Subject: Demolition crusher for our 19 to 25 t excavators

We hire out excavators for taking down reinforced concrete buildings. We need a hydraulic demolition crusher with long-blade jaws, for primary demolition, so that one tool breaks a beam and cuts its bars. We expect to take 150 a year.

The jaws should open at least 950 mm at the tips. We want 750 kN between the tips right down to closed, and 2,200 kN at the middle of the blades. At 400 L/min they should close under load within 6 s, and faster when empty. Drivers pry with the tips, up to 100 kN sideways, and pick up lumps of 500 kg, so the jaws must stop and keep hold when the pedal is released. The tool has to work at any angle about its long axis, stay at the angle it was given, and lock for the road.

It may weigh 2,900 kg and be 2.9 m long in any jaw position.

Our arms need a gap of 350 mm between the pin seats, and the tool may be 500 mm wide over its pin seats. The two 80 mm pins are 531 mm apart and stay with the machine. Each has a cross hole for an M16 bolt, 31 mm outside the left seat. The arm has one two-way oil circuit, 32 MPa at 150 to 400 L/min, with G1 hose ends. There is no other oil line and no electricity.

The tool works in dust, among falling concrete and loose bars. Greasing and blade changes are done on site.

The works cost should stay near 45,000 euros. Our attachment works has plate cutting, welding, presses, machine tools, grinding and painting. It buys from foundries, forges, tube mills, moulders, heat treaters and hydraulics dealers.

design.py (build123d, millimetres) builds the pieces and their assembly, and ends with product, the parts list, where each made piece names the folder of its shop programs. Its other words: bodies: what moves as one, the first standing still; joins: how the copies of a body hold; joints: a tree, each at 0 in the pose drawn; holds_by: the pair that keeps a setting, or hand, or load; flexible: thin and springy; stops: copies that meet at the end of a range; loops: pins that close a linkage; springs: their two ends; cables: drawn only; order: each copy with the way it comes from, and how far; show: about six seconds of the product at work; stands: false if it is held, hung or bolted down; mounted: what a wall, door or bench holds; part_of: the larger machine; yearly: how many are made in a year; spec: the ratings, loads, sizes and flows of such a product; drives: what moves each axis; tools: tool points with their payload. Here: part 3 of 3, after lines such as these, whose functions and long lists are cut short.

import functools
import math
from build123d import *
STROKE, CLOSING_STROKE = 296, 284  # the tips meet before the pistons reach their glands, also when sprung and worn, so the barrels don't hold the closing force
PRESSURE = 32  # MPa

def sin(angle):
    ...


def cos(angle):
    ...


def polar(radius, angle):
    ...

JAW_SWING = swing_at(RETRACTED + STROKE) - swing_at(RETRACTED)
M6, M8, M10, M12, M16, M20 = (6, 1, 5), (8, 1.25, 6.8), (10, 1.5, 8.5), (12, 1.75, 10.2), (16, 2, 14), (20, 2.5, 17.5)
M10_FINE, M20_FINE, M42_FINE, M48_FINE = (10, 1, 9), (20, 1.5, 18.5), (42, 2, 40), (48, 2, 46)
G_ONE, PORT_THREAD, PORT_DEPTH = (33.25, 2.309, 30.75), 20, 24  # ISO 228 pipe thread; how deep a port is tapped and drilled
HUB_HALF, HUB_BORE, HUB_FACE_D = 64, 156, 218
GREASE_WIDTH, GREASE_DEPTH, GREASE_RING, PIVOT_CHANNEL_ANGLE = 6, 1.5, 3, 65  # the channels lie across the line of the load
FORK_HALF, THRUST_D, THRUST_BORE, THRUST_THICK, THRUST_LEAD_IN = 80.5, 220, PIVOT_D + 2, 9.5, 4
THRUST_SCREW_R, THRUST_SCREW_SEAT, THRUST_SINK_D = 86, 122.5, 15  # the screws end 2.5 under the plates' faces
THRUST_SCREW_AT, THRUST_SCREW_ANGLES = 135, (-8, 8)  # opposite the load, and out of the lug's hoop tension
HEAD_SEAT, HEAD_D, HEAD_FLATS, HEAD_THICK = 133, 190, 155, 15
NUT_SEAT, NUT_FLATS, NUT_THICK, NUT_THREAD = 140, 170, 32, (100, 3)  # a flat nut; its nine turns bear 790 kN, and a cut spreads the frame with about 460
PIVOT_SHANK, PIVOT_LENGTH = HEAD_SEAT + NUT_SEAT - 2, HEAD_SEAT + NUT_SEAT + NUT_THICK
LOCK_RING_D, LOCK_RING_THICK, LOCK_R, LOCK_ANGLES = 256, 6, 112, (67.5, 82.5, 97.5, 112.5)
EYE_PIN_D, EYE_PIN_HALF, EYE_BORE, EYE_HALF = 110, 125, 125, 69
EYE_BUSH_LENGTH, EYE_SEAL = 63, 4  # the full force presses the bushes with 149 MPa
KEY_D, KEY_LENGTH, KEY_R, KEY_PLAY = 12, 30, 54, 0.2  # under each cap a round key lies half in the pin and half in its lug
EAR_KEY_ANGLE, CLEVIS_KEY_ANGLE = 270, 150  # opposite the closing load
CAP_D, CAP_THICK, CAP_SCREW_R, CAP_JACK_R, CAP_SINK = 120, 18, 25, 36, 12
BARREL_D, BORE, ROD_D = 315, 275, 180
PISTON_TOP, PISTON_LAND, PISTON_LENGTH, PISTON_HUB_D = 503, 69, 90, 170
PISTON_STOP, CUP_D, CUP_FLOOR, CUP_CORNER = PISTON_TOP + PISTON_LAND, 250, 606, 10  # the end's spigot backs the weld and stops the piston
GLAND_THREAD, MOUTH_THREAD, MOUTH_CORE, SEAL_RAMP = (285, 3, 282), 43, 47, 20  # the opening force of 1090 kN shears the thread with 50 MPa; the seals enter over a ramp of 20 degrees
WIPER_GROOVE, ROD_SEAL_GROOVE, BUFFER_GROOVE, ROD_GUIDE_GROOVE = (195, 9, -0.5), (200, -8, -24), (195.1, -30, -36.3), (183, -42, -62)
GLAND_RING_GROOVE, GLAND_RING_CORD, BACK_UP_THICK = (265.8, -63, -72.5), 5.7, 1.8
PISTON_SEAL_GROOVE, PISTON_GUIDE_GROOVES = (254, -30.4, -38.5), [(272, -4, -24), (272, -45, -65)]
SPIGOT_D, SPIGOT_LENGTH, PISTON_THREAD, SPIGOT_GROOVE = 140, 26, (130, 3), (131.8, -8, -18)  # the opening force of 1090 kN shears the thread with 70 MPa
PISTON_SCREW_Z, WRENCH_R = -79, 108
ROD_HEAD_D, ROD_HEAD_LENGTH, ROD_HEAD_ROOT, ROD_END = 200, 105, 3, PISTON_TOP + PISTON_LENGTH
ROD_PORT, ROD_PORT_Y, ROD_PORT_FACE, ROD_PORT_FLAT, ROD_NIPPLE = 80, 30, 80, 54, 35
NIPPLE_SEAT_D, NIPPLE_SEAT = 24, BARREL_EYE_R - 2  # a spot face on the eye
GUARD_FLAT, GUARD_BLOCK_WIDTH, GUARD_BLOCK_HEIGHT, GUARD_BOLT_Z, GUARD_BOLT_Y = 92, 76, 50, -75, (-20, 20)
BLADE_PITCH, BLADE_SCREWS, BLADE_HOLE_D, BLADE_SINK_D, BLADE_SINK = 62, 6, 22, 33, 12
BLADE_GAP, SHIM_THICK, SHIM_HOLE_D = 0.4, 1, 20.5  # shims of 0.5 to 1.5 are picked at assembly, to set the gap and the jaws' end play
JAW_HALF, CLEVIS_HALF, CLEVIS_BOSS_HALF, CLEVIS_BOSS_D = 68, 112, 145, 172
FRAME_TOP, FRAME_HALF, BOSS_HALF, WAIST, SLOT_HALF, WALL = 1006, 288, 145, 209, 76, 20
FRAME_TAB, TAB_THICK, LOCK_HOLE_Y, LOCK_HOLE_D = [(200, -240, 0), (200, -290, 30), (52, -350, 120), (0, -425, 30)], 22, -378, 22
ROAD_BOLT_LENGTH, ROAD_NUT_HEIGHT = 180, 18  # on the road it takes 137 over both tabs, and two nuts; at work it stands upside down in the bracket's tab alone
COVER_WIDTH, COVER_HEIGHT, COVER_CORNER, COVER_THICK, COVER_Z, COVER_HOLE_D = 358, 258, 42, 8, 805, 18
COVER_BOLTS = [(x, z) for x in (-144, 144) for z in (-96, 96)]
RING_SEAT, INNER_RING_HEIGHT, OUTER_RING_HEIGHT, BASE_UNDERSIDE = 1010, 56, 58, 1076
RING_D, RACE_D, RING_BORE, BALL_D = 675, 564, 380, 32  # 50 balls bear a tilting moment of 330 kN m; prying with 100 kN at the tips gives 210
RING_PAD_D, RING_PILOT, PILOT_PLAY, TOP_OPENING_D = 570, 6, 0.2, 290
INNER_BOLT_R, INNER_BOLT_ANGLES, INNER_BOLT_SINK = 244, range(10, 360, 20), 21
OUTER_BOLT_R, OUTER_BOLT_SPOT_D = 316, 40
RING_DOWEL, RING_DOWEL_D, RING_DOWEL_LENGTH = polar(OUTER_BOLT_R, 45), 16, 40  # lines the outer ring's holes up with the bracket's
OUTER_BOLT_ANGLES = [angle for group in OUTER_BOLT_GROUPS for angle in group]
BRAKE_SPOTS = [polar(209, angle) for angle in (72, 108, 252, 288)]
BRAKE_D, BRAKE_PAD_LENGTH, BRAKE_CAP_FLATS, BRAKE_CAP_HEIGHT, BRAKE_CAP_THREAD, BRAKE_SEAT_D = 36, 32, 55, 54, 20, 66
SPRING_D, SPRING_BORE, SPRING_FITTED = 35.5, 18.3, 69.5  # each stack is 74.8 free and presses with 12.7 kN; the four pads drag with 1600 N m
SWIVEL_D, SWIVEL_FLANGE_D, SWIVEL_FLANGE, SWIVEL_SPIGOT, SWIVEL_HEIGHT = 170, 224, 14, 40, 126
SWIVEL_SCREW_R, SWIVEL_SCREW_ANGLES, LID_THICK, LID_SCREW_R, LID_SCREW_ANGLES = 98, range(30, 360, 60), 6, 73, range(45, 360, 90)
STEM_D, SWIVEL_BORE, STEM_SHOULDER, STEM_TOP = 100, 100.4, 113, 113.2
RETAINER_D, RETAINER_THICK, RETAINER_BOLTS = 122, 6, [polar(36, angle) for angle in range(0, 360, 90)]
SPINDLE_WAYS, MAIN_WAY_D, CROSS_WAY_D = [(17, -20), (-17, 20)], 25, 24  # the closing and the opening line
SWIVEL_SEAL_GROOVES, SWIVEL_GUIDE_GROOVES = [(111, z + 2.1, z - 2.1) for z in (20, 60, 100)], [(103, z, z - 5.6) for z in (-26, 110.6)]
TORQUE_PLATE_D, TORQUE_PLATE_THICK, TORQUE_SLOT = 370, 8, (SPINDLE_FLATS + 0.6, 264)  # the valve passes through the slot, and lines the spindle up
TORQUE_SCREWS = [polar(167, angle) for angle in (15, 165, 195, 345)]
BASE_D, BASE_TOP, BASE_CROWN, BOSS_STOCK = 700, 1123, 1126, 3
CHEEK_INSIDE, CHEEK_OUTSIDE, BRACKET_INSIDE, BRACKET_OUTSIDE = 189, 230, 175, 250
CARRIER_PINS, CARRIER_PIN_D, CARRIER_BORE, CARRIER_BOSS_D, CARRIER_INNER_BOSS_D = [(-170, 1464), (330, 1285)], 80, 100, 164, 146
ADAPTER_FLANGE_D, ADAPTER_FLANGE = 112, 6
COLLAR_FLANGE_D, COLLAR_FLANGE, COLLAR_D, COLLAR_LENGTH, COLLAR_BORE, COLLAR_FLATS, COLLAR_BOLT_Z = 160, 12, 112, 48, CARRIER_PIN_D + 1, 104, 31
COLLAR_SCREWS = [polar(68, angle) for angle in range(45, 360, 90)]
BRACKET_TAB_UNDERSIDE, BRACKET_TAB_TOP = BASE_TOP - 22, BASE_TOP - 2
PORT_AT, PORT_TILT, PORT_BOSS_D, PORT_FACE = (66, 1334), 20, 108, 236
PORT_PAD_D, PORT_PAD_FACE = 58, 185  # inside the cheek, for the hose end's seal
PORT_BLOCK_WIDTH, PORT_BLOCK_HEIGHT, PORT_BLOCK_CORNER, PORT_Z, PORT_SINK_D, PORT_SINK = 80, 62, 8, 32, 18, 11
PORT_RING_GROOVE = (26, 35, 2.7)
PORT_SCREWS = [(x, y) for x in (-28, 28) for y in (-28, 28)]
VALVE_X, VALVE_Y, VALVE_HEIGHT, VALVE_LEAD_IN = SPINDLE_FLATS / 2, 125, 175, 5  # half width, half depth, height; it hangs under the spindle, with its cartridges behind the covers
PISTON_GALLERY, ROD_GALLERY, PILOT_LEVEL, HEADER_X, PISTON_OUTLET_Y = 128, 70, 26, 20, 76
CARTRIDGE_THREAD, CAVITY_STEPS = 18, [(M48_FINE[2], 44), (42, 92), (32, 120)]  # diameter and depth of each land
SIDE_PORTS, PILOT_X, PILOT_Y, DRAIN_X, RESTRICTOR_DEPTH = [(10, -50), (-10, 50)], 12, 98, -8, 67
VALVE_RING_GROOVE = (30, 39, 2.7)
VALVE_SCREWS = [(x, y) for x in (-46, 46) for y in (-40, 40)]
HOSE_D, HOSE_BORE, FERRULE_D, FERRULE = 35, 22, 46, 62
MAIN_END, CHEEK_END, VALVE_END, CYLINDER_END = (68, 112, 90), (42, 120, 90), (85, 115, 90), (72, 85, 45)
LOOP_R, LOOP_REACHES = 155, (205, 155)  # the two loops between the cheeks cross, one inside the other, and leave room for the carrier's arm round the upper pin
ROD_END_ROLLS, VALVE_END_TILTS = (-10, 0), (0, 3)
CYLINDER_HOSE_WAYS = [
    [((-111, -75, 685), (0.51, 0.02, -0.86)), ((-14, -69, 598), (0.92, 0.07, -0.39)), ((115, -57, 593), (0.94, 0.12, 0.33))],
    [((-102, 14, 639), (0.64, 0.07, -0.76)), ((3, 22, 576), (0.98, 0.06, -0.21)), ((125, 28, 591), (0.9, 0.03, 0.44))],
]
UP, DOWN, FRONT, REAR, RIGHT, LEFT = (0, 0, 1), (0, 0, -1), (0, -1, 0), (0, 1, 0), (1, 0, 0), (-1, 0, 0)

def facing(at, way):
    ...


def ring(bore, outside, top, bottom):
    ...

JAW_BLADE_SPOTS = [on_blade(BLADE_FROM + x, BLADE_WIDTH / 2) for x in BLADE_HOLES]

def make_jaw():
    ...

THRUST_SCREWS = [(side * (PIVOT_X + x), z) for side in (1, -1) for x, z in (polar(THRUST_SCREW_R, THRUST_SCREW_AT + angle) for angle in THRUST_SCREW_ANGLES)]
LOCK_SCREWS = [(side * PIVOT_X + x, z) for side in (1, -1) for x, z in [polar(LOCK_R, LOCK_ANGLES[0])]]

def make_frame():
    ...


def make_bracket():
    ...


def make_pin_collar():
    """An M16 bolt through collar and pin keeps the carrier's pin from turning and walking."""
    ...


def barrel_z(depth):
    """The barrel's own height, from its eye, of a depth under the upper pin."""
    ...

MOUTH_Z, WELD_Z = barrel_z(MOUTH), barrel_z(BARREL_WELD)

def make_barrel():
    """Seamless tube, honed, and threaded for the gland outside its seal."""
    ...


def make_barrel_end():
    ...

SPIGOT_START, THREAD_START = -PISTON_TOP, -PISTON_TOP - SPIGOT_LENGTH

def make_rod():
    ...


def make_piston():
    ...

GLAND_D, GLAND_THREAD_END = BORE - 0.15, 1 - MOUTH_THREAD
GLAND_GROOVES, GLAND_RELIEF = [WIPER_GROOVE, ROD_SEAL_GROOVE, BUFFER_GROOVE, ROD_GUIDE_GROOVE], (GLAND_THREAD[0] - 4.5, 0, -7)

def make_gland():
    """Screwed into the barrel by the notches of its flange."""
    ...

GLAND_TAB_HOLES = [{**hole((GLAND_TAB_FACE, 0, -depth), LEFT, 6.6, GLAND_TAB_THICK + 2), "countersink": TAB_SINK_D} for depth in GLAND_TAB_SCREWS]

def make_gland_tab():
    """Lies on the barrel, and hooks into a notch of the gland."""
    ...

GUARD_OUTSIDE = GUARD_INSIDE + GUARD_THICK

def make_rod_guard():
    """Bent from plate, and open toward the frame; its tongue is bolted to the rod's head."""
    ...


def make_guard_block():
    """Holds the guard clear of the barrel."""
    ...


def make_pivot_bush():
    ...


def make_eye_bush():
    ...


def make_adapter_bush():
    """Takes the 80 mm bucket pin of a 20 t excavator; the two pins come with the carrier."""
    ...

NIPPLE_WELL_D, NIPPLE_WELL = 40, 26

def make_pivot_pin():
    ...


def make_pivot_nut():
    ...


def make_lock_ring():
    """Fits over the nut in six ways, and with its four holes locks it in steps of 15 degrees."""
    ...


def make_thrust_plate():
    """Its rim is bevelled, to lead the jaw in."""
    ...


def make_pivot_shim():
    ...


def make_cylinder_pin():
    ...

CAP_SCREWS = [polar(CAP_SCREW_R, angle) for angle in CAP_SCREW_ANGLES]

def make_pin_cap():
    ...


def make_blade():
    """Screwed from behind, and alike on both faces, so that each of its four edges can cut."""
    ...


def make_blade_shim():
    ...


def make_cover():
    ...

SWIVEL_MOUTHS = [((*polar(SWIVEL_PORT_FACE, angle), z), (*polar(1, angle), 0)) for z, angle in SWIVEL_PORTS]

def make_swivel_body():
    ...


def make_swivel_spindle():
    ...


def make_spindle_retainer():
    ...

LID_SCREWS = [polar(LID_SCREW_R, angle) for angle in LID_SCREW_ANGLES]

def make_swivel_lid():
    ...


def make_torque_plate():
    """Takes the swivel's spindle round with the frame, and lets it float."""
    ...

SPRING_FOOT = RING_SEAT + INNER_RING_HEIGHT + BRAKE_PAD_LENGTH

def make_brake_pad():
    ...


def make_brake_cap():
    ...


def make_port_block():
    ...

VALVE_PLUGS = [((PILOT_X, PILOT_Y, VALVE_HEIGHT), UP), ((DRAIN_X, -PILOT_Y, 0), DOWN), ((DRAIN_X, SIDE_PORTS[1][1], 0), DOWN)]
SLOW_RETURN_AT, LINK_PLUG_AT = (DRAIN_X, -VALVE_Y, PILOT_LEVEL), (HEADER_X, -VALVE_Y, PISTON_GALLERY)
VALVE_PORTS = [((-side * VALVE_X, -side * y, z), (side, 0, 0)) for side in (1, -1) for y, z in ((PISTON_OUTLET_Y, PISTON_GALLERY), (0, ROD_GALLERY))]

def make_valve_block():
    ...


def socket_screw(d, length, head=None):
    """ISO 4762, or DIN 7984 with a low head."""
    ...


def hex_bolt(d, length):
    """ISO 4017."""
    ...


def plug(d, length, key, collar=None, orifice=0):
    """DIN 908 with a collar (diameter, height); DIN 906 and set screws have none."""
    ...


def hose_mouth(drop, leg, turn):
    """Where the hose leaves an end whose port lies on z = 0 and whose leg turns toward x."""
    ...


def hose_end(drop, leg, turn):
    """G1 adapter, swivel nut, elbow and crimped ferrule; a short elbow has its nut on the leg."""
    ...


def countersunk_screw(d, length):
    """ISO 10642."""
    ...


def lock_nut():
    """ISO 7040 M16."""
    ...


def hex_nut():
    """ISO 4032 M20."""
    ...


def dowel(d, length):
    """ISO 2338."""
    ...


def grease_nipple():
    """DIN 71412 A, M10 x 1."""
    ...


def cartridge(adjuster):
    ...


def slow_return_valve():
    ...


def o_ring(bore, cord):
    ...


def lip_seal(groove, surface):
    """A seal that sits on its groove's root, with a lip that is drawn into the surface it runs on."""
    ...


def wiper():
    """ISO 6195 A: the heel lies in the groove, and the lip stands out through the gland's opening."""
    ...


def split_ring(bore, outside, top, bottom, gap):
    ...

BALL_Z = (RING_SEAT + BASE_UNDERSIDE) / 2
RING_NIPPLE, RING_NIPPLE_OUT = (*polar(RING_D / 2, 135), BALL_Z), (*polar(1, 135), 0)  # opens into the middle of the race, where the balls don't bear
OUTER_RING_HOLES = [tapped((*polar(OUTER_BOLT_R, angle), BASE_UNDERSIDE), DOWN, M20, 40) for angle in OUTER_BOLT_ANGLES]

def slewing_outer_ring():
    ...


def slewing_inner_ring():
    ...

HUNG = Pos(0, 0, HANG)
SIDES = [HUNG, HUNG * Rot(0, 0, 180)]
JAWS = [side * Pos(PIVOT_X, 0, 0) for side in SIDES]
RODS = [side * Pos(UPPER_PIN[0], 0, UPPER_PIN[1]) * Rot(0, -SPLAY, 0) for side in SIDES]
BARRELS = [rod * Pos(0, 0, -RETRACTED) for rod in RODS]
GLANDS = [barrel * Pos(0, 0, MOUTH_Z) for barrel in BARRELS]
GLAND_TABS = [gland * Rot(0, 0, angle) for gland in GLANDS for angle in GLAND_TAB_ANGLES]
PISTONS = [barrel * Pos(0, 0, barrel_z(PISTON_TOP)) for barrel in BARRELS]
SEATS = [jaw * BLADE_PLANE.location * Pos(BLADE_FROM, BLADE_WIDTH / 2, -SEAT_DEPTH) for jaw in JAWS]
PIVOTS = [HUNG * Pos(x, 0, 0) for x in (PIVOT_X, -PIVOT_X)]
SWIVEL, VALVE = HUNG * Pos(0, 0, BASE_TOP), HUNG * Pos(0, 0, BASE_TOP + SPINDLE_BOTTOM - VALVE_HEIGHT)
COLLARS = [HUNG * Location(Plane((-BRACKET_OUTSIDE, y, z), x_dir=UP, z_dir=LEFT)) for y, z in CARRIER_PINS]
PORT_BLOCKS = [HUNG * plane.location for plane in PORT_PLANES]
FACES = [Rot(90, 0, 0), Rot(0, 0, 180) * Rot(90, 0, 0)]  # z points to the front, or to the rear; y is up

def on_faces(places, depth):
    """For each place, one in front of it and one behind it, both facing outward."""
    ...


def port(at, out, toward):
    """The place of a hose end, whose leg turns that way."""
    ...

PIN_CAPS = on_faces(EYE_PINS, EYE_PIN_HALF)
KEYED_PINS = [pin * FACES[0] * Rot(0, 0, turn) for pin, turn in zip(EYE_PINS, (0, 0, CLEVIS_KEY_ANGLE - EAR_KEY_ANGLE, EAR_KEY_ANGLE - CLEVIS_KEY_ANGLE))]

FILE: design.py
THRUST_SHIMS = [jaw * FACES[0] * Rot(0, 0, THRUST_SCREW_AT) * Rot(flip, 0, 0) * Pos(0, 0, -FORK_HALF) for jaw in JAWS for flip in (180, 0)]
COVERS = on_faces([HUNG * Pos(0, 0, COVER_Z)], FRAME_HALF)
CHEEK_PORTS = [HUNG * port((side * PORT_PAD_FACE, *PORT_AT), (-side, 0, 0), FRONT) for side in (1, -1)]
BODY_PORTS = [SWIVEL * port(at, out, FRONT) for at, out in SWIVEL_MOUTHS]
VALVE_OUTLETS = [VALVE * Rot(0, 0, turn) * port(at, LEFT, (0, sin(tilt), -cos(tilt))) for turn in (0, 180) for (at, _), tilt in zip(VALVE_PORTS, VALVE_END_TILTS)]
ROD_PORTS = [rod * port((-ROD_PORT_FACE, y, -ROD_PORT), LEFT, (0, sin(roll), -cos(roll))) for rod in RODS for y, roll in zip((-ROD_PORT_Y, ROD_PORT_Y), ROD_END_ROLLS)]

if __name__ == "__main__":
    jaw, barrel, barrel_end, rod, piston, gland, gland_tab = make_jaw(), make_barrel(), make_barrel_end(), make_rod(), make_piston(), make_gland(), make_gland_tab()
    pivot_pin, pivot_nut, lock_ring, pivot_bush, thrust_plate = make_pivot_pin(), make_pivot_nut(), make_lock_ring(), make_pivot_bush(), make_thrust_plate()
    cylinder_pin, pin_cap, eye_bush, adapter_bush, blade, shim, cover = make_cylinder_pin(), make_pin_cap(), make_eye_bush(), make_adapter_bush(), make_blade(), make_blade_shim(), make_cover()
    port_block, brake_pad, brake_cap, pivot_shim, collar = make_port_block(), make_brake_pad(), make_brake_cap(), make_pivot_shim(), make_pin_collar()
    rod_guard, guard_block, guard_bolt, road_nut = make_rod_guard(), make_guard_block(), hex_bolt(16, 110), hex_nut()
    brake_spring = ring(SPRING_BORE, SPRING_D, SPRING_FITTED, 0)
    outer_bolt, cover_bolt, lid_bolt, cross_bolt, cross_nut = hex_bolt(20, 80), hex_bolt(16, 25), hex_bolt(8, 16), hex_bolt(16, 130), lock_nut()
    inner_screw, blade_screw, valve_screw, port_screw = socket_screw(20, 70), socket_screw(20, 50, 11), socket_screw(12, 200), socket_screw(10, 70)
    m12_screw, lock_screw, thrust_screw, tab_screw, key = socket_screw(12, 30), socket_screw(12, 20), socket_screw(8, 50), countersunk_screw(6, 12), dowel(KEY_D, KEY_LENGTH)
    piston_screw, rod_plug, port_plug, pilot_plug = plug(10, 20, 5), plug(42, 16, 24, (49, 5)), plug(G_ONE[0], 16, 17, (39, 5)), plug(10, 8, 5)
    main_end, cheek_end, valve_end, cylinder_end = (hose_end(*sizes) for sizes in (MAIN_END, CHEEK_END, VALVE_END, CYLINDER_END))
    nipple, rod_wiper, rod_seal, buffer = grease_nipple(), wiper(), lip_seal(ROD_SEAL_GROOVE, ROD_D), lip_seal(BUFFER_GROOVE, ROD_D)
    piston_seal, swivel_seal = lip_seal(PISTON_SEAL_GROOVE, BORE), lip_seal(SWIVEL_SEAL_GROOVES[0], STEM_D)
    swivel_guide = split_ring(STEM_D + 0.1, SWIVEL_GUIDE_GROOVES[0][0], -0.1, SWIVEL_GUIDE_GROOVES[0][2] - SWIVEL_GUIDE_GROOVES[0][1] + 0.1, 4)
    eye_seal = lip_seal((EYE_BORE, 0, -EYE_SEAL), EYE_PIN_D)
    rod_guide = split_ring(ROD_D + 0.1, ROD_GUIDE_GROOVE[0], ROD_GUIDE_GROOVE[1] - 0.1, ROD_GUIDE_GROOVE[2] + 0.1, 6)
    piston_guide = split_ring(PISTON_GUIDE_GROOVES[0][0], BORE - 0.1, -0.1, PISTON_GUIDE_GROOVES[0][2] - PISTON_GUIDE_GROOVES[0][1] + 0.1, 8)
    dust_ring, gland_ring, spigot_ring, port_ring, valve_ring = o_ring(200, 7), o_ring(264.3, GLAND_RING_CORD), o_ring(131, 5), o_ring(28, 3.5), o_ring(32, 3.5)
    back_up = ring(GLAND_RING_GROOVE[0], BORE, GLAND_RING_GROOVE[1], GLAND_RING_GROOVE[1] - BACK_UP_THICK)
    spigot_back_up = ring(SPIGOT_GROOVE[0], SPIGOT_D, BACK_UP_THICK, 0)  # one on each side of the O-ring, which is pressed both ways
    assembly = Compound(children=[
        HUNG * make_bracket(),  # Bracket-1
        *[HUNG * facing((side * (BRACKET_OUTSIDE - ADAPTER_FLANGE), y, z), (side, 0, 0)) * adapter_bush for side in (1, -1) for y, z in CARRIER_PINS],  # Adapter bush
        *[place * collar for place in COLLARS],  # Pin collar
        *[place * Pos(x, y, COLLAR_FLANGE) * m12_screw for place in COLLARS for x, y in COLLAR_SCREWS],  # Collar screw
        *[place * facing((COLLAR_FLATS / 2, 0, COLLAR_BOLT_Z), RIGHT) * cross_bolt for place in COLLARS],  # Cross bolt
        *[place * facing((-COLLAR_FLATS / 2, 0, COLLAR_BOLT_Z), LEFT) * cross_nut for place in COLLARS],  # Cross nut
        *[place * port_block for place in PORT_BLOCKS],  # Port block
        *[place * Pos(0, 0, PORT_RING_GROOVE[2] / 2) * port_ring for place in PORT_BLOCKS],  # Port O-ring
        *[place * Pos(x, y, PORT_BLOCK_HEIGHT - PORT_SINK) * port_screw for place in PORT_BLOCKS for x, y in PORT_SCREWS],  # Port screw
        *[place * facing((0, PORT_BLOCK_WIDTH / 2, PORT_Z), REAR) * port_plug for place in PORT_BLOCKS],  # Port plug
        *[HUNG * Pos(x, y, SPRING_FOOT - BRAKE_PAD_LENGTH) * brake_pad for x, y in BRAKE_SPOTS],  # Brake pad
        *[HUNG * Pos(x, y, SPRING_FOOT) * brake_spring for x, y in BRAKE_SPOTS],  # Brake spring
        *[HUNG * Pos(x, y, BASE_TOP) * brake_cap for x, y in BRAKE_SPOTS],  # Brake cap
        SWIVEL * make_swivel_body(),  # Swivel body-1
        SWIVEL * make_swivel_spindle(),  # Swivel spindle-1
        *[SWIVEL * Pos(0, 0, top - SWIVEL_SEAL_GROOVES[0][1]) * swivel_seal for _, top, _ in SWIVEL_SEAL_GROOVES],  # Swivel seal
        *[SWIVEL * Pos(0, 0, top) * swivel_guide for _, top, _ in SWIVEL_GUIDE_GROOVES],  # Swivel guide ring
        SWIVEL * Pos(0, 0, STEM_TOP) * make_spindle_retainer(),  # Spindle retainer-1
        *[SWIVEL * Pos(x, y, STEM_TOP + RETAINER_THICK) * lid_bolt for x, y in RETAINER_BOLTS],  # Retainer bolt
        SWIVEL * Pos(0, 0, SWIVEL_HEIGHT) * make_swivel_lid(),  # Swivel lid-1
        *[SWIVEL * Pos(x, y, SWIVEL_HEIGHT + LID_THICK) * lid_bolt for x, y in LID_SCREWS],  # Lid bolt
        *[SWIVEL * Pos(*polar(SWIVEL_SCREW_R, angle), SWIVEL_FLANGE) * m12_screw for angle in SWIVEL_SCREW_ANGLES],  # Swivel screw
        HUNG * slewing_outer_ring(),  # Slewing outer ring-1
        HUNG * slewing_inner_ring(),  # Slewing inner ring-1
        HUNG * Pos(*RING_DOWEL, BASE_UNDERSIDE - RING_DOWEL_LENGTH / 2) * dowel(RING_DOWEL_D, RING_DOWEL_LENGTH),  # Ring dowel-1
        *[HUNG * Rot(0, 0, angle) * Pos(OUTER_BOLT_R, 0, BASE_TOP) * outer_bolt for angle in OUTER_BOLT_ANGLES],  # Outer ring bolt
        *[HUNG * Pos(*polar(INNER_BOLT_R, angle), RING_SEAT + INNER_RING_HEIGHT - INNER_BOLT_SINK) * inner_screw for angle in INNER_BOLT_ANGLES],  # Inner ring screw
        HUNG * make_frame(),  # Frame-1
        HUNG * facing((0, LOCK_HOLE_Y, BRACKET_TAB_UNDERSIDE), DOWN) * hex_bolt(20, ROAD_BOLT_LENGTH),  # Road bolt-1
        *[HUNG * Pos(0, LOCK_HOLE_Y, BRACKET_TAB_TOP + k * ROAD_NUT_HEIGHT) * road_nut for k in (0, 1)],  # Road nut
        HUNG * Pos(0, 0, RING_SEAT + RING_PILOT) * make_torque_plate(),  # Torque plate-1
        *[HUNG * Pos(x, y, RING_SEAT + RING_PILOT + TORQUE_PLATE_THICK) * m12_screw for x, y in TORQUE_SCREWS],  # Torque plate screw
        *[place * cover for place in COVERS],  # Cover
        *[place * Pos(x, y, COVER_THICK) * cover_bolt for place in COVERS for x, y in COVER_BOLTS],  # Cover bolt
        VALVE * make_valve_block(),  # Valve block-1
        VALVE * facing((0, VALVE_Y, ROD_GALLERY), REAR) * cartridge(55),  # Counterbalance valve-1
        VALVE * facing((0, -VALVE_Y, ROD_GALLERY), FRONT) * cartridge(0),  # Pilot check valve-1
        VALVE * facing(SLOW_RETURN_AT, FRONT) * slow_return_valve(),  # Slow-return valve-1
        VALVE * facing(*VALVE_PLUGS[0]) * Pos(0, 0, -RESTRICTOR_DEPTH) * plug(10, 5, 4, orifice=1),  # Restrictor-1
        VALVE * facing(LINK_PLUG_AT, FRONT) * port_plug,  # Link plug-1
        *[VALVE * facing(at, out) * pilot_plug for at, out in VALVE_PLUGS],  # Pilot plug
        *[VALVE * Pos(x, y, VALVE_HEIGHT - VALVE_RING_GROOVE[2] / 2) * valve_ring for x, y in SPINDLE_WAYS],  # Valve O-ring
        *[VALVE * facing((x, y, 0), DOWN) * valve_screw for x, y in VALVE_SCREWS],  # Valve screw
        *[place * main_end for place in BODY_PORTS],  # Main hose end
        *[place * cheek_end for place in CHEEK_PORTS],  # Cheek hose end
        *[place * valve_end for place in VALVE_OUTLETS],  # Valve hose end
        *[place * cylinder_end for place in ROD_PORTS],  # Cylinder hose end
        *[place * pivot_shim for place in THRUST_SHIMS],  # Pivot shim
        *[place * Pos(0, 0, SHIM_THICK) * thrust_plate for place in THRUST_SHIMS],  # Thrust plate
        *[place * thrust_screw for place in on_faces([HUNG * Pos(x, 0, z) for x, z in THRUST_SCREWS], THRUST_SCREW_SEAT)],  # Thrust plate screw
        *[pivot * FACES[1] * Pos(0, 0, HEAD_SEAT) * pivot_pin for pivot in PIVOTS],  # Pivot pin
        *[pivot * FACES[0] * Pos(0, 0, NUT_SEAT) * pivot_nut for pivot in PIVOTS],  # Pivot nut
        *[pivot * FACES[0] * Pos(0, 0, NUT_SEAT) * lock_ring for pivot in PIVOTS],  # Lock ring
        *[HUNG * facing((x, -NUT_SEAT - LOCK_RING_THICK, z), FRONT) * lock_screw for x, z in LOCK_SCREWS],  # Lock screw
        *[place * jaw for place in JAWS],  # Jaw
        *[place * Rot(0, 0, hand * PIVOT_CHANNEL_ANGLE) * pivot_bush for place, hand in zip(on_faces(JAWS, HUB_HALF), (1, -1, 1, -1))],  # Pivot bush
        *[place * dust_ring for place in on_faces(JAWS, HUB_HALF + 3)],  # Dust ring
        *[seat * shim for seat in SEATS],  # Blade shim
        *[seat * Pos(0, 0, SHIM_THICK) * blade for seat in SEATS],  # Blade
        *[place * facing((x, JAW_HALF - BLADE_SINK, z), REAR) * blade_screw for place in JAWS for x, z in JAW_BLADE_SPOTS],  # Blade screw
        *[place * guard_block for place in RODS],  # Guard block
        *[place * rod_guard for place in RODS],  # Rod guard
        *[place * facing((GUARD_OUTSIDE, y, GUARD_BOLT_Z), RIGHT) * guard_bolt for place in RODS for y in GUARD_BOLT_Y],  # Guard bolt
        *[place * rod for place in RODS],  # Rod
        *[place * facing((0, ROD_PORT_Y, -ROD_END), DOWN) * rod_plug for place in RODS],  # Rod plug
        *[place * Pos(0, 0, SPIGOT_START + sum(SPIGOT_GROOVE[1:]) / 2) * spigot_ring for place in RODS],  # Spigot O-ring
        *[place * Pos(0, 0, SPIGOT_START + z) * spigot_back_up for place in RODS for z in (SPIGOT_GROOVE[1] - BACK_UP_THICK, SPIGOT_GROOVE[2])],  # Spigot back-up ring
        *[place * piston for place in PISTONS],  # Piston
        *[place * facing((PISTON_THREAD[0] / 2 + 20, 0, PISTON_SCREW_Z), RIGHT) * piston_screw for place in PISTONS],  # Piston screw
        *[place * piston_seal for place in PISTONS],  # Piston seal
        *[place * Pos(0, 0, top) * piston_guide for place in PISTONS for _, top, _ in PISTON_GUIDE_GROOVES],  # Piston guide ring
        *[place * barrel for place in BARRELS],  # Barrel
        *[place * barrel_end for place in BARRELS],  # Barrel end
        *[place * gland for place in GLANDS],  # Gland
        *[place * rod_wiper for place in GLANDS],  # Wiper
        *[place * rod_seal for place in GLANDS],  # Rod seal
        *[place * buffer for place in GLANDS],  # Buffer ring
        *[place * rod_guide for place in GLANDS],  # Rod guide ring
        *[place * Pos(0, 0, GLAND_RING_GROOVE[1] - BACK_UP_THICK - GLAND_RING_CORD / 2) * gland_ring for place in GLANDS],  # Gland O-ring
        *[place * back_up for place in GLANDS],  # Back-up ring
        *[place * gland_tab for place in GLAND_TABS],  # Gland tab
        *[place * facing(h["at"], RIGHT) * tab_screw for place in GLAND_TABS for h in GLAND_TAB_HOLES],  # Tab screw
        *[place * eye_bush for place in on_faces(RODS + BARRELS, EYE_HALF - EYE_SEAL)],  # Eye bush
        *[place * eye_seal for place in on_faces(RODS + BARRELS, EYE_HALF)],  # Eye seal
        *[place * cylinder_pin for place in KEYED_PINS],  # Cylinder pin
        *[place * facing((*polar(KEY_R, EAR_KEY_ANGLE), side * (EYE_PIN_HALF - 0.5)), (0, 0, -side)) * key for place in KEYED_PINS for side in (1, -1)],  # Pin key
        *[place * pin_cap for place in PIN_CAPS[:4]],  # Frame pin cap
        *[place * pin_cap for place in PIN_CAPS[4:]],  # Jaw pin cap
        *[place * Pos(x, y, CAP_THICK - CAP_SINK) * m12_screw for place in PIN_CAPS for x, y in CAP_SCREWS],  # Cap screw
        *[place * facing((ROD_HEAD_D / 2, 0, -ROD_NIPPLE), RIGHT) * nipple for place in RODS],  # Grease nipple
        *[place * facing((NIPPLE_SEAT, 0, 0), RIGHT) * nipple for place in BARRELS],  # Grease nipple
        *[pivot * FACES[1] * Pos(0, 0, HEAD_SEAT + HEAD_THICK - NIPPLE_WELL) * nipple for pivot in PIVOTS],  # Grease nipple
        *[HUNG * facing(RING_NIPPLE, RING_NIPPLE_OUT) * nipple],  # Grease nipple
    ])


# ================================================================ the product
def copies(piece, *numbers):
    """copies("Pin", 2, 4) names Pin-2 to Pin-4; copies("Pin", 4) names the first four."""
    first, last = numbers if len(numbers) == 2 else (1, numbers[0])
    return [f"{piece}-{n}" for n in range(first, last + 1)]


def share(piece, count, side, after=0):
    """Of a piece that each side has count copies of, those of the right side (0) or the left (1)."""
    return copies(piece, after + side * count + 1, after + (side + 1) * count)


def point(place, *at):
    return [round(v, 3) for v in (place * Pos(*at or (0, 0, 0))).position]


def way(place, *direction):
    return [round(v, 6) for v in (place * Pos(*direction)).position - place.position]


def put(names, direction, travel):
    return {"put": [names] if isinstance(names, str) else names, "from": list(direction), "travel": travel}


def sprung_in(*names):
    """Seals and split rings are stretched or folded into their grooves."""
    return [{"put": [name], "in_place": "opened"} for name in names]


def pairs(names, outward, travel):
    """Copies that alternate between two opposite faces."""
    return [put(names[0::2], outward, travel), put(names[1::2], [-v for v in outward], travel)]


def eye_steps(place, side, after):
    return [*pairs(share("Eye bush", 2, side, after), way(place, *FRONT), 70), *pairs(share("Eye seal", 2, side, after), way(place, *FRONT), 20)]

def cylinder_steps(side):
    n, place = side + 1, RODS[side]
    up, down, out = way(place, *UP), way(place, *DOWN), way(place, *RIGHT)
    gland_steps = [{"put": [f"Gland-{n}"]}, *sprung_in(f"Rod guide ring-{n}", f"Buffer ring-{n}", f"Rod seal-{n}", f"Wiper-{n}", f"Back-up ring-{n}", f"Gland O-ring-{n}")]
    barrel_steps = [{"put": [f"Barrel end-{n}"]}, put(f"Barrel-{n}", up, 30), *eye_steps(place, side, 4), put(f"Grease nipple-{n + 2}", out, 20)]
    tabs = [step for k in (2 * side, 2 * side + 1) for step in (put(f"Gland tab-{k + 1}", way(GLAND_TABS[k], *RIGHT), 30), put(share("Tab screw", 2, k), way(GLAND_TABS[k], *RIGHT), 20))]
    return [
        {"put": [f"Rod-{n}"]}, *eye_steps(place, side, 0), put(f"Rod plug-{n}", down, 30),
        {"group": f"gland {n}", "steps": gland_steps}, put(f"@gland {n}", down, 520),
        *sprung_in(*share("Spigot back-up ring", 2, side), f"Spigot O-ring-{n}"), put(f"Piston-{n}", down, 110), put(f"Piston screw-{n}", out, 90), *sprung_in(f"Piston seal-{n}", *share("Piston guide ring", 2, side)),
        {"group": f"barrel {n}", "steps": barrel_steps}, put(f"@barrel {n}", down, 500), *tabs,
        put(share("Cylinder hose end", 2, side), way(place, *LEFT), 120), put(f"Grease nipple-{n}", out, 20),
    ]


def jaw_steps(side):
    n, face = side + 1, way(JAWS[side], *FRONT)
    return [
        {"put": [f"Jaw-{n}"]}, *pairs(share("Pivot bush", 2, side), face, 70), *pairs(share("Dust ring", 2, side), face, 20),
        put(f"Blade shim-{n}", face, 120), put(f"Blade-{n}", face, 120), put(share("Blade screw", BLADE_SCREWS, side), way(JAWS[side], *REAR), 70),
    ]


def pin_steps(first, cap):
    caps, screws = copies(cap, 4), copies("Cap screw", 6 * first - 5, 6 * first + 6)
    return [
        put(copies("Cylinder pin", first, first + 1), FRONT, 420), *pairs(copies("Pin key", 2 * first - 1, 2 * first + 2), FRONT, 200),
        *pairs(caps, FRONT, 170), put(screws[0:3] + screws[6:9], FRONT, 170), put(screws[3:6] + screws[9:12], REAR, 170),
    ]


VALVE_STEPS = [
    {"put": ["Valve block-1"]}, put("Restrictor-1", UP, 80), put("Pilot plug-1", UP, 20), put(copies("Pilot plug", 2, 3), DOWN, 20), put("Link plug-1", FRONT, 30), put(copies("Valve O-ring", 2), UP, 10),
]
SWIVEL_STEPS = [
    {"put": ["Swivel body-1"]}, *sprung_in(*copies("Swivel seal", 3), *copies("Swivel guide ring", 2)), put("Swivel spindle-1", DOWN, 180), put("Spindle retainer-1", UP, 30), put(copies("Retainer bolt", 4), UP, 30),
    put("Swivel lid-1", UP, 20), put(copies("Lid bolt", 4), UP, 30), *pairs(copies("Main hose end", 2), LEFT, 30),
]
BRACKET_STEPS = [
    {"put": ["Bracket-1"]}, put("Road bolt-1", DOWN, 200), put("Road nut-1", UP, 170), put("Road nut-2", UP, 170), put(copies("Adapter bush", 1, 2), RIGHT, 90), put(copies("Adapter bush", 3, 4), LEFT, 90),
    {"group": "swivel", "steps": SWIVEL_STEPS}, put("@swivel", UP, 620), put(copies("Swivel screw", 6), UP, 140),
    {"group": "valve", "steps": VALVE_STEPS}, put("@valve", DOWN, 30), put(copies("Valve screw", 4), DOWN, 210),
]
# The dowel is pressed in while the outer ring lies on the press's table, so that the balls take none of the force.
BEARING_STEPS = [{"put": ["Slewing outer ring-1", "Slewing inner ring-1"]}, put("Ring dowel-1", UP, 30), put("Grease nipple-7", RING_NIPPLE_OUT, 20)]
ORDER = [
    {"put": ["Frame-1"]},
    *[{"put": [name], "path": [[0, 6 * inward, 0], [0, 0, -300]]} for piece in ("Pivot shim", "Thrust plate") for name, inward in zip(copies(piece, 4), (1, -1, -1, 1))],
    *pairs(copies("Thrust plate screw", 8), FRONT, 80),
    {"group": "slewing bearing", "steps": BEARING_STEPS}, put("@slewing bearing", UP, 30), put(copies("Inner ring screw", len(INNER_BOLT_ANGLES)), UP, 110),
    put("Torque plate-1", UP, 80), put(copies("Torque plate screw", 4), UP, 90),
    {"group": "bracket", "steps": BRACKET_STEPS}, put("@bracket", UP, 340), put(copies("Outer ring bolt", len(OUTER_BOLT_ANGLES)), UP, 100),
    put(copies("Pin collar", 2), LEFT, 30), put(copies("Collar screw", 8), LEFT, 60), put(copies("Cross bolt", 2), UP, 140), put(copies("Cross nut", 2), DOWN, 35),
    put("Counterbalance valve-1", REAR, 300), put(["Pilot check valve-1", "Slow-return valve-1"], FRONT, 300),
    # The valve's hose ends come in through the rods' slots.
    *[{"put": [f"Valve hose end-{k + 1}"], "path": [way(side, -18, 0, 0), way(side, 0, y, -40), way(side, -420, 0, 0)]} for k, side, y in ((0, SIDES[0], 45), (1, SIDES[0], 0), (2, SIDES[1], 45), (3, SIDES[1], 0))],
    *[step for side in (0, 1) for step in (
        {"group": f"cylinder {side + 1}", "steps": cylinder_steps(side)}, {"put": [f"@cylinder {side + 1}"], "path": [way(RODS[side], 0, 0, -65), way(SIDES[side], 400, 0, 0)]},
    )],
    *pin_steps(1, "Frame pin cap"),
    *[step for side in (0, 1) for step in (
        put(f"Guard block-{side + 1}", way(RODS[side], *RIGHT), 90), put(f"Rod guard-{side + 1}", way(RODS[side], *RIGHT), 300), put(share("Guard bolt", 2, side), way(RODS[side], *RIGHT), 130),
    )],
    *[step for side in (0, 1) for step in ({"group": f"jaw {side + 1}", "steps": jaw_steps(side)}, put(f"@jaw {side + 1}", DOWN, 400))],
    put(copies("Pivot pin", 2), REAR, 350), put(copies("Pivot nut", 2), FRONT, 60), put(copies("Lock ring", 2), FRONT, 60), put(copies("Lock screw", 2), FRONT, 40),
    put(copies("Grease nipple", 5, 6), REAR, 40), *pin_steps(3, "Jaw pin cap"),
    put(copies("Brake pad", 4), UP, 80), put(copies("Brake spring", 4), UP, 50), put(copies("Brake cap", 4), UP, 80),
    *pairs(copies("Cheek hose end", 2), LEFT, 30),
    *[step for side, block in enumerate(PORT_BLOCKS) for step in (
        {"group": f"port {side + 1}", "steps": [{"put": [f"Port block-{side + 1}"]}, put(f"Port O-ring-{side + 1}", way(block, *DOWN), 10), put(f"Port plug-{side + 1}", way(block, *REAR), 30)]},
        put(f"@port {side + 1}", way(block, *UP), 40), put(share("Port screw", 4, side), way(block, *UP), 90),
    )],
    *pairs(copies("Cover", 2), FRONT, 40), put(copies("Cover bolt", 1, 4), FRONT, 50), put(copies("Cover bolt", 5, 8), REAR, 50),
]


def made(folder, material, finish, **more):
    return {"folder": folder, "material": material, "finish": finish, **more}


def threaded(d, pitch, start, end, male=True):
    return {"male": male, "d": d, "pitch": pitch, "from": list(start), "to": list(end)}


def fitting(name, thread, length, grams, finish="zinc steel"):
    return {"bought": name, "material": "steel", "finish": finish, "grams": grams, "threads": [threaded(*thread[:2], (0, 0, 0), (0, 0, -length))]}


def seal(name, material, grams, finish="black rubber"):
    return {"bought": name, "material": material, "finish": finish, "grams": grams}


def station(body, place, heading=UP):
    return [body, point(place), way(place, *heading)]


def hose(*stations):
    return {"d": HOSE_D, "finish": "black rubber", "through": list(stations)}


def main_hose(side):
    """Leaves the swivel forward, and turns over two quarter circles to the far cheek."""
    start, end = BODY_PORTS[side] * hose_mouth(*MAIN_END), CHEEK_PORTS[side] * hose_mouth(*CHEEK_END)
    ahead, chord = Vector(FRONT), end.position - start.position
    over = chord - ahead * chord.dot(ahead)
    first, across = start.position + ahead * (LOOP_REACHES[side] - LOOP_R), over.normalized()
    centres = [(first + across * LOOP_R, (0, 45, 90)), (first + over - across * LOOP_R, (90, 135, 180))]
    bends = [facing(centre + (ahead * sin(a) - across * cos(a)) * LOOP_R, ahead * cos(a) + across * sin(a)) for centre, angles in centres for a in angles]
    return hose(station("bracket", start), *[station("bracket", at) for at in bends if (at.position - start.position).length > 1], station("bracket", end, DOWN))


def cylinder_hose(side, line):
    start, end = VALVE_OUTLETS[2 * side + line] * hose_mouth(*VALVE_END), ROD_PORTS[2 * side + line] * hose_mouth(*CYLINDER_END)
    return hose(station("frame", start), *[station("frame", SIDES[side] * facing(*at)) for at in CYLINDER_HOSE_WAYS[line]], station(f"{SIDE_NAMES[side]} rod", end, DOWN))


def flow(start, end):
    return {"of": "hydraulic oil", "bar": 10 * PRESSURE, "in": point(start), "out": point(end), "bore": 20}


ALLOY, CASED, PLATE, BRONZE = "alloy steel 42CrMo4", "case-hardening steel 16MnCr5", "structural steel S355", "phosphor bronze"
SILVER, GREY = "#e3e7e3 paint", "#46565f paint"
SLEWING_BEARING = "sealed four-point ball slewing bearing 380 x 675 x 66, 32 mm balls at 60 degrees, static tilting moment 330 kN m, without teeth, with an M10x1 greasing port in the outer ring"
SIDE_NAMES = ("right", "left")
CYLINDER_FORCE = round(PRESSURE * math.pi / 4 * BORE**2, -4)
TIP = (390, 0, -866)

product = {
    "name": "Hydraulic demolition crusher with long-blade jaws",
    "yearly": 150,
    "pieces": {
        "Bracket": made("bracket", ALLOY, SILVER, threads=[threaded(*M48_FINE[:2], (x, y, BASE_TOP), (x, y, BASE_TOP - BRAKE_CAP_THREAD - 3), False) for x, y in BRAKE_SPOTS]),
        "Frame": made("frame", ALLOY, SILVER),
        "Jaw": made("jaw", ALLOY, GREY),
        "Barrel": made("barrel", ALLOY, GREY, threads=[threaded(*GLAND_THREAD[:2], (0, 0, MOUTH_Z), (0, 0, MOUTH_Z - MOUTH_THREAD), False)]),
        "Barrel end": made("barrel_end", ALLOY, GREY),
        "Rod": made("rod", ALLOY, "chrome", threads=[threaded(*PISTON_THREAD, (0, 0, -ROD_END), (0, 0, THREAD_START - 8))]),
        "Piston": made("piston", ALLOY, "steel", threads=[threaded(*PISTON_THREAD, (0, 0, -SPIGOT_LENGTH - 2), (0, 0, -PISTON_LENGTH), False)]),
        "Gland": made("gland", ALLOY, GREY, threads=[threaded(*GLAND_THREAD[:2], (0, 0, GLAND_RELIEF[2]), (0, 0, GLAND_THREAD_END))]),
        "Gland tab": made("gland_tab", PLATE, GREY),
        "Rod guard": made("rod_guard", PLATE, GREY),
        "Guard block": made("guard_block", PLATE, GREY),
        "Pivot pin": made("pivot_pin", ALLOY, SILVER, threads=[threaded(*NUT_THREAD, (0, 0, -PIVOT_LENGTH), (0, 0, -PIVOT_SHANK - 7))]),
        "Pivot nut": made("pivot_nut", "steel C45", SILVER, threads=[threaded(*NUT_THREAD, (0, 0, 0), (0, 0, NUT_THICK), False)]),
        "Lock ring": made("lock_ring", PLATE, SILVER),
        "Pivot bush": made("pivot_bush", CASED, "steel"),
        "Thrust plate": made("thrust_plate", "wear steel 450 HB", "blackened steel"),
        "Pivot shim": made("pivot_shim", "stainless steel 304", "stainless steel"),
        "Cylinder pin": made("cylinder_pin", ALLOY, "steel"),
        "Frame pin cap": made("pin_cap", PLATE, SILVER),
        "Jaw pin cap": made("pin_cap", PLATE, GREY),
        "Eye bush": made("eye_bush", CASED, "steel"),
        "Adapter bush": made("adapter_bush", CASED, "blackened steel"),
        "Pin collar": made("pin_collar", PLATE, SILVER),
        "Blade": made("blade", ALLOY, "#4b5554 paint"),
        "Blade shim": made("blade_shim", "stainless steel 304", "stainless steel"),
        "Cover": made("cover", PLATE, GREY),
        "Swivel body": made("swivel_body", "steel C45", SILVER),
        "Swivel spindle": made("swivel_spindle", "steel C45", "chrome"),
        "Spindle retainer": made("spindle_retainer", BRONZE, "bronze"),
        "Swivel lid": made("swivel_lid", PLATE, SILVER),
        "Torque plate": made("torque_plate", PLATE, "zinc steel"),
        "Brake pad": made("brake_pad", BRONZE, "bronze"),
        "Brake cap": made("brake_cap", "steel C45", "zinc steel", threads=[threaded(*M48_FINE[:2], (0, 0, -5), (0, 0, -BRAKE_CAP_THREAD))]),
        "Port block": made("port_block", PLATE, SILVER),
        "Valve block": made("valve_block", "steel C45", "zinc steel"),
        "Slewing outer ring": {"bought": SLEWING_BEARING, "material": "steel", "finish": SILVER, "grams": 41000,
                               "threads": [*[threaded(*M20[:2], h["at"], (*h["at"][:2], BASE_UNDERSIDE - h["tap_depth"]), False) for h in OUTER_RING_HOLES],
                                           threaded(*M10_FINE[:2], RING_NIPPLE, (*polar(RING_D / 2 - 10, 135), BALL_Z), False)]},
        "Slewing inner ring": {"bought": SLEWING_BEARING, "material": "steel", "finish": "steel", "grams": 56000},
        "Brake spring": {"bought": "DIN 2093 A 35.5 disc spring stack, 11 packs of 3", "material": "spring steel", "finish": "blackened steel", "grams": 375},
        "Counterbalance valve": fitting("counterbalance cartridge valve M48x2, set to 35 MPa, pilot ratio 1.5, 480 L/min", M48_FINE, CARTRIDGE_THREAD, 1400),
        "Pilot check valve": fitting("pilot-to-close check cartridge valve M48x2, ratio 1.8, cracks at 0.35 MPa, 35 MPa, 610 L/min", M48_FINE, CARTRIDGE_THREAD, 1100),
        "Slow-return valve": fitting("needle cartridge valve with free-flow check M20x1.5, 35 MPa", M20_FINE, 12, 130),
        "Restrictor": fitting("orifice screw M10x1, 1 mm, with thread lock", M10_FINE, 5, 3),
        "Pilot plug": fitting("DIN 906 plug M10x1, with thread lock", M10_FINE, 8, 4),
        "Link plug": fitting("DIN 908 plug G1 with bonded seal", G_ONE, 16, 130),
        "Port plug": fitting("DIN 908 plug G1 with bonded seal", G_ONE, 16, 130),  # for transport; the carrier's hose takes its place
        "Rod plug": fitting("DIN 908 plug M42x2 with bonded seal", M42_FINE, 16, 210),
        "Main hose end": fitting("90 degree compact hose end for 1 inch spiral hose, with swivel nut and G1 adapter, 35 MPa", G_ONE, 16, 950),
        "Cheek hose end": fitting("straight hose end for 1 inch spiral hose, with swivel nut and adjustable G1 elbow, 35 MPa", G_ONE, 16, 900),
        "Valve hose end": fitting("90 degree hose end for 1 inch spiral hose, with swivel nut and G1 adapter, 35 MPa", G_ONE, 16, 1000),
        "Cylinder hose end": fitting("45 degree hose end for 1 inch spiral hose, with swivel nut and G1 adapter, 35 MPa", G_ONE, 16, 900),
        "Grease nipple": fitting("DIN 71412 A grease nipple M10x1", M10_FINE, 6, 7),
        "Blade screw": fitting("DIN 7984 low-head socket screw M20x50, class 10.9", M20, 50, 172, "blackened steel"),
        "Wiper": seal("rod wiper ISO 6195 A 180 x 195 x 9.5", "TPU", 30),
        "Rod seal": seal("rod seal 180 x 200 x 16, 40 MPa", "TPU", 100),
        "Buffer ring": seal("buffer ring 180 x 195.1 x 6.3, 40 MPa", "TPU", 35),
        "Piston seal": seal("piston seal 275 x 254 x 8.1, 40 MPa", "TPU", 80),
        "Swivel seal": seal("rotary rod seal 100 x 111 x 4.2, 40 MPa", "TPU", 8),
        "Eye seal": seal("pin dust seal 110 x 125 x 4", "TPU", 13),
        "Back-up ring": seal("back-up ring 265.8 x 275 x 1.8", "rubber NBR", 9),
        "Spigot back-up ring": seal("back-up ring 131.8 x 140 x 1.8, 40 MPa", "TPU", 4),
        "Rod guide ring": {**seal("fabric-reinforced guide strip 20 x 1.5, cut to 560", "phenolic laminate", 21, "#8a5a2b plastic"), "flexible": True},
        "Piston guide ring": {**seal("fabric-reinforced guide strip 20 x 1.5, cut to 850", "phenolic laminate", 32, "#8a5a2b plastic"), "flexible": True},
        "Swivel guide ring": {**seal("fabric-reinforced guide strip 5.5 x 1.5, cut to 315", "phenolic laminate", 4, "#8a5a2b plastic"), "flexible": True},
        "Dust ring": {"bought": "ORING 200x7", "material": "rubber NBR"},
        "Gland O-ring": {"bought": "ORING 264.3x5.7", "material": "rubber NBR"},  # JIS B 2401 G265
        "Spigot O-ring": {"bought": "ORING 131x5", "material": "rubber NBR"},
        "Port O-ring": {"bought": "ORING 28x3.5", "material": "rubber NBR"},
        "Valve O-ring": {"bought": "ORING 32x3.5", "material": "rubber NBR"},
        "Pin key": {"bought": "ISO2338 12x30"},
        "Ring dowel": {"bought": "ISO2338 16x40"},
        # Ring bolts are class 10.9 at 540 N m and socket screws 12.9; all screws are fitted with thread-locking compound.
        "Outer ring bolt": {"bought": "ISO4017 M20x80"},
        "Inner ring screw": {"bought": "ISO4762 M20x70"},
        "Cover bolt": {"bought": "ISO4017 M16x25", "finish": GREY},
        "Guard bolt": {"bought": "ISO4017 M16x110"},
        "Road bolt": {"bought": "ISO4017 M20x180"},
        "Road nut": {"bought": "ISO 4032 hexagon nut M20, class 8", "material": "steel", "finish": "zinc steel", "grams": 65, "threads": [threaded(*M20[:2], (0, 0, 0), (0, 0, ROAD_NUT_HEIGHT), False)]},
        "Lid bolt": {"bought": "ISO4017 M8x16"},
        "Retainer bolt": {"bought": "ISO4017 M8x16"},
        "Valve screw": {"bought": "ISO4762 M12x200"},
        "Swivel screw": {"bought": "ISO4762 M12x30"},
        "Torque plate screw": {"bought": "ISO4762 M12x30"},
        "Cap screw": {"bought": "ISO4762 M12x30", "finish": "blackened steel"},
        "Lock screw": {"bought": "ISO4762 M12x20", "finish": SILVER},
        "Port screw": {"bought": "ISO4762 M10x70"},
        "Collar screw": {"bought": "ISO4762 M12x30"},
        "Cross bolt": {"bought": "ISO4017 M16x130"},
        "Cross nut": {"bought": "ISO7040 M16"},
        "Tab screw": {"bought": "ISO10642 M6x12", "finish": GREY},
        "Thrust plate screw": {"bought": "ISO4762 M8x50"},
        "Piston screw": {"bought": "ISO4026 M10x20"},
    },
    "bodies": {
        "bracket": ["Bracket-1", "Road bolt-1", *copies("Road nut", 2)],
        "frame": [
            "Frame-1", "Slewing inner ring-1", *copies("Inner ring screw", len(INNER_BOLT_ANGLES)), "Torque plate-1", *copies("Torque plate screw", 4),
            "Swivel spindle-1", "Spindle retainer-1", *copies("Retainer bolt", 4), *copies("Valve O-ring", 2), *copies("Cover", 2), *copies("Cover bolt", 8),
            "Valve block-1", "Counterbalance valve-1", "Pilot check valve-1", "Slow-return valve-1", "Restrictor-1", "Link plug-1", *copies("Pilot plug", 3), *copies("Valve screw", 4), *copies("Valve hose end", 4),
            *copies("Pivot shim", 4), *copies("Thrust plate", 4), *copies("Thrust plate screw", 8), *copies("Pivot pin", 2), *copies("Pivot nut", 2), *copies("Lock ring", 2), *copies("Lock screw", 2), *copies("Grease nipple", 5, 6),
            *copies("Cylinder pin", 2), *copies("Pin key", 4), *copies("Frame pin cap", 4), *copies("Cap screw", 12),
        ],
        **{name: members for k, side in enumerate(SIDE_NAMES) for name, members in {
            f"{side} jaw": [
                *[f"{piece}-{k + 1}" for piece in ("Jaw", "Blade", "Blade shim")], *share("Blade screw", BLADE_SCREWS, k), *share("Pivot bush", 2, k), *share("Dust ring", 2, k),
                *share("Cylinder pin", 1, k, 2), *share("Pin key", 2, k, 4), *share("Jaw pin cap", 2, k), *share("Cap screw", 6, k, 12),
            ],
            f"{side} rod": [
                *[f"{piece}-{k + 1}" for piece in ("Rod", "Rod guard", "Guard block", "Rod plug", "Spigot O-ring", "Piston", "Piston screw", "Piston seal", "Grease nipple")],
                *share("Spigot back-up ring", 2, k), *share("Piston guide ring", 2, k), *share("Eye bush", 2, k), *share("Eye seal", 2, k), *share("Cylinder hose end", 2, k), *share("Guard bolt", 2, k),
            ],
            f"{side} barrel": [
                *[f"{piece}-{k + 1}" for piece in ("Barrel", "Barrel end", "Gland", "Wiper", "Rod seal", "Buffer ring", "Rod guide ring", "Gland O-ring", "Back-up ring")],
                *share("Gland tab", 2, k), *share("Tab screw", 4, k), *share("Eye bush", 2, k, 4), *share("Eye seal", 2, k, 4), *share("Grease nipple", 1, k, 2),
            ],
        }.items()},
    },
    "joins": [
        *[[f"Barrel-{n}", f"Barrel end-{n}", "weld"] for n in (1, 2)],  # MAG, preheated, on the spigot as backing; stress relieved, tested by ultrasound and proved at 48 MPa
        ["Ring dowel-1", "Slewing outer ring-1", "press"],
        *[[name, "Bracket-1", "press"] for name in copies("Adapter bush", 4)],
        *[[name, f"Jaw-{k + 1}", "press"] for k in (0, 1) for name in share("Pivot bush", 2, k)],
        *[[name, f"{eye}-{k + 1}", "press"] for eye, after in (("Rod", 0), ("Barrel end", 4)) for k in (0, 1) for name in share("Eye bush", 2, k, after) + share("Eye seal", 2, k, after)],
        *[[f"{band}-{n}", f"{seat}-{n}", "press"] for band, seat in (("Spigot O-ring", "Rod"), ("Gland O-ring", "Gland")) for n in (1, 2)],  # stretched on the groove's root
    ],
    "joints": [
        {"name": "slew", "type": "hinge", "on": "bracket", "moves": "frame", "at": point(HUNG, 0, 0, BALL_Z), "axis": list(UP), "holds_by": ["Brake pad-1", "Slewing inner ring-1"]},
        *[joint for k, side in enumerate(SIDE_NAMES) for joint in (
            {"name": f"{side} jaw", "type": "hinge", "on": "frame", "moves": f"{side} jaw", "at": point(JAWS[k]), "axis": way(JAWS[k], *REAR), "range": [0, round(JAW_SWING, 2)]},
            {"name": f"{side} rod", "type": "hinge", "on": "frame", "moves": f"{side} rod", "at": point(RODS[k]), "axis": way(RODS[k], *REAR)},
            {"name": f"{side} cylinder", "type": "slide", "on": f"{side} rod", "moves": f"{side} barrel", "at": point(PISTONS[k]), "axis": way(RODS[k], *DOWN), "range": [0, STROKE]},
        )],
    ],
    "loops": [{"between": [f"{side} barrel", f"{side} jaw"], "at": point(BARRELS[k]), "axis": list(REAR)} for k, side in enumerate(SIDE_NAMES)],
    "stops": [{"joint": f"{side} cylinder", "at": at, "between": [f"Piston-{k + 1}", f"{end}-{k + 1}"]} for k, side in enumerate(SIDE_NAMES) for at, end in ((0, "Barrel end"), (STROKE, "Gland"))],
    "drives": [{"joint": f"{side} cylinder", "by": [f"Piston-{k + 1}", f"Barrel-{k + 1}"], "rated": CYLINDER_FORCE, "peak": CYLINDER_FORCE, "speed": 56, "brake": True} for k, side in enumerate(SIDE_NAMES)],
    "tools": [{"on": f"Jaw-{k + 1}", "at": point(jaw_place, *TIP), "payload_kg": 250} for k, jaw_place in enumerate(JAWS)],
    # Each stack stands between its cap and its pad, and both turn with the bracket.
    "springs": [{"copy": f"Brake spring-{k + 1}", "from": ["bracket", point(HUNG, x, y, SPRING_FOOT)], "to": ["bracket", point(HUNG, x, y, SPRING_FOOT + SPRING_FITTED)]} for k, (x, y) in enumerate(BRAKE_SPOTS)],
    # There are no electrics. The supply is the carrier's auxiliary circuit: 32 MPa, 150 to 400 L/min, stopped by its pedal valve and limited by its relief valves.
    # Close: right port block, hose, the swivel's lower gallery, spindle, speed valve, a hose to each rod, through the rod to the piston's face.
    # Open: left port block, hose, the swivel's upper gallery, spindle, counterbalance valve, a hose to each rod, through the rod to the annulus.
    "cables": [main_hose(0), main_hose(1), *[cylinder_hose(side, line) for side in (0, 1) for line in (0, 1)]],
    "order": ORDER,
    "show": [
        {"move": {"right cylinder": CLOSING_STROKE, "left cylinder": CLOSING_STROKE}, "seconds": 1.6},
        {"move": {"right cylinder": 0, "left cylinder": 0}, "seconds": 1.2},
        {"move": {"slew": 180}, "seconds": 1.8},
        {"move": {"right cylinder": CLOSING_STROKE, "left cylinder": CLOSING_STROKE}, "seconds": 1.6},
    ],
    "stands": False,
    "mounted": ["Bracket-1"],
    "part_of": "excavator",
    "spec": {
        "grams": 2650000,
        "size": [None, None, 2464],
        "mates": [["Port block-1", "G1"], ["Port block-2", "G1"]],
        "loads": [{"in": name, "bar": 10 * PRESSURE} for name in copies("Barrel", 2)],  # the crushing force closes through jaws, cylinders and frame; the slewing ring doesn't carry it
        "flows": [
            *[flow(PORT_BLOCKS[k] * Pos(0, PORT_BLOCK_WIDTH / 2 - PORT_DEPTH, PORT_Z), CHEEK_PORTS[k]) for k in (0, 1)],
            *[flow(BODY_PORTS[0], VALVE_OUTLETS[2 * k]) for k in (0, 1)], flow(BODY_PORTS[1], VALVE * Pos(0, SIDE_PORTS[1][1], ROD_GALLERY + 18)),
            *[flow(ROD_PORTS[2 * k], BARRELS[k] * Pos(0, -ROD_PORT_Y, barrel_z(CUP_FLOOR) + 11)) for k in (0, 1)],
            *[flow(ROD_PORTS[2 * k + 1], PISTONS[k] * Pos((BORE + ROD_D) / 4, 0, 100)) for k in (0, 1)],
        ],
    },
}
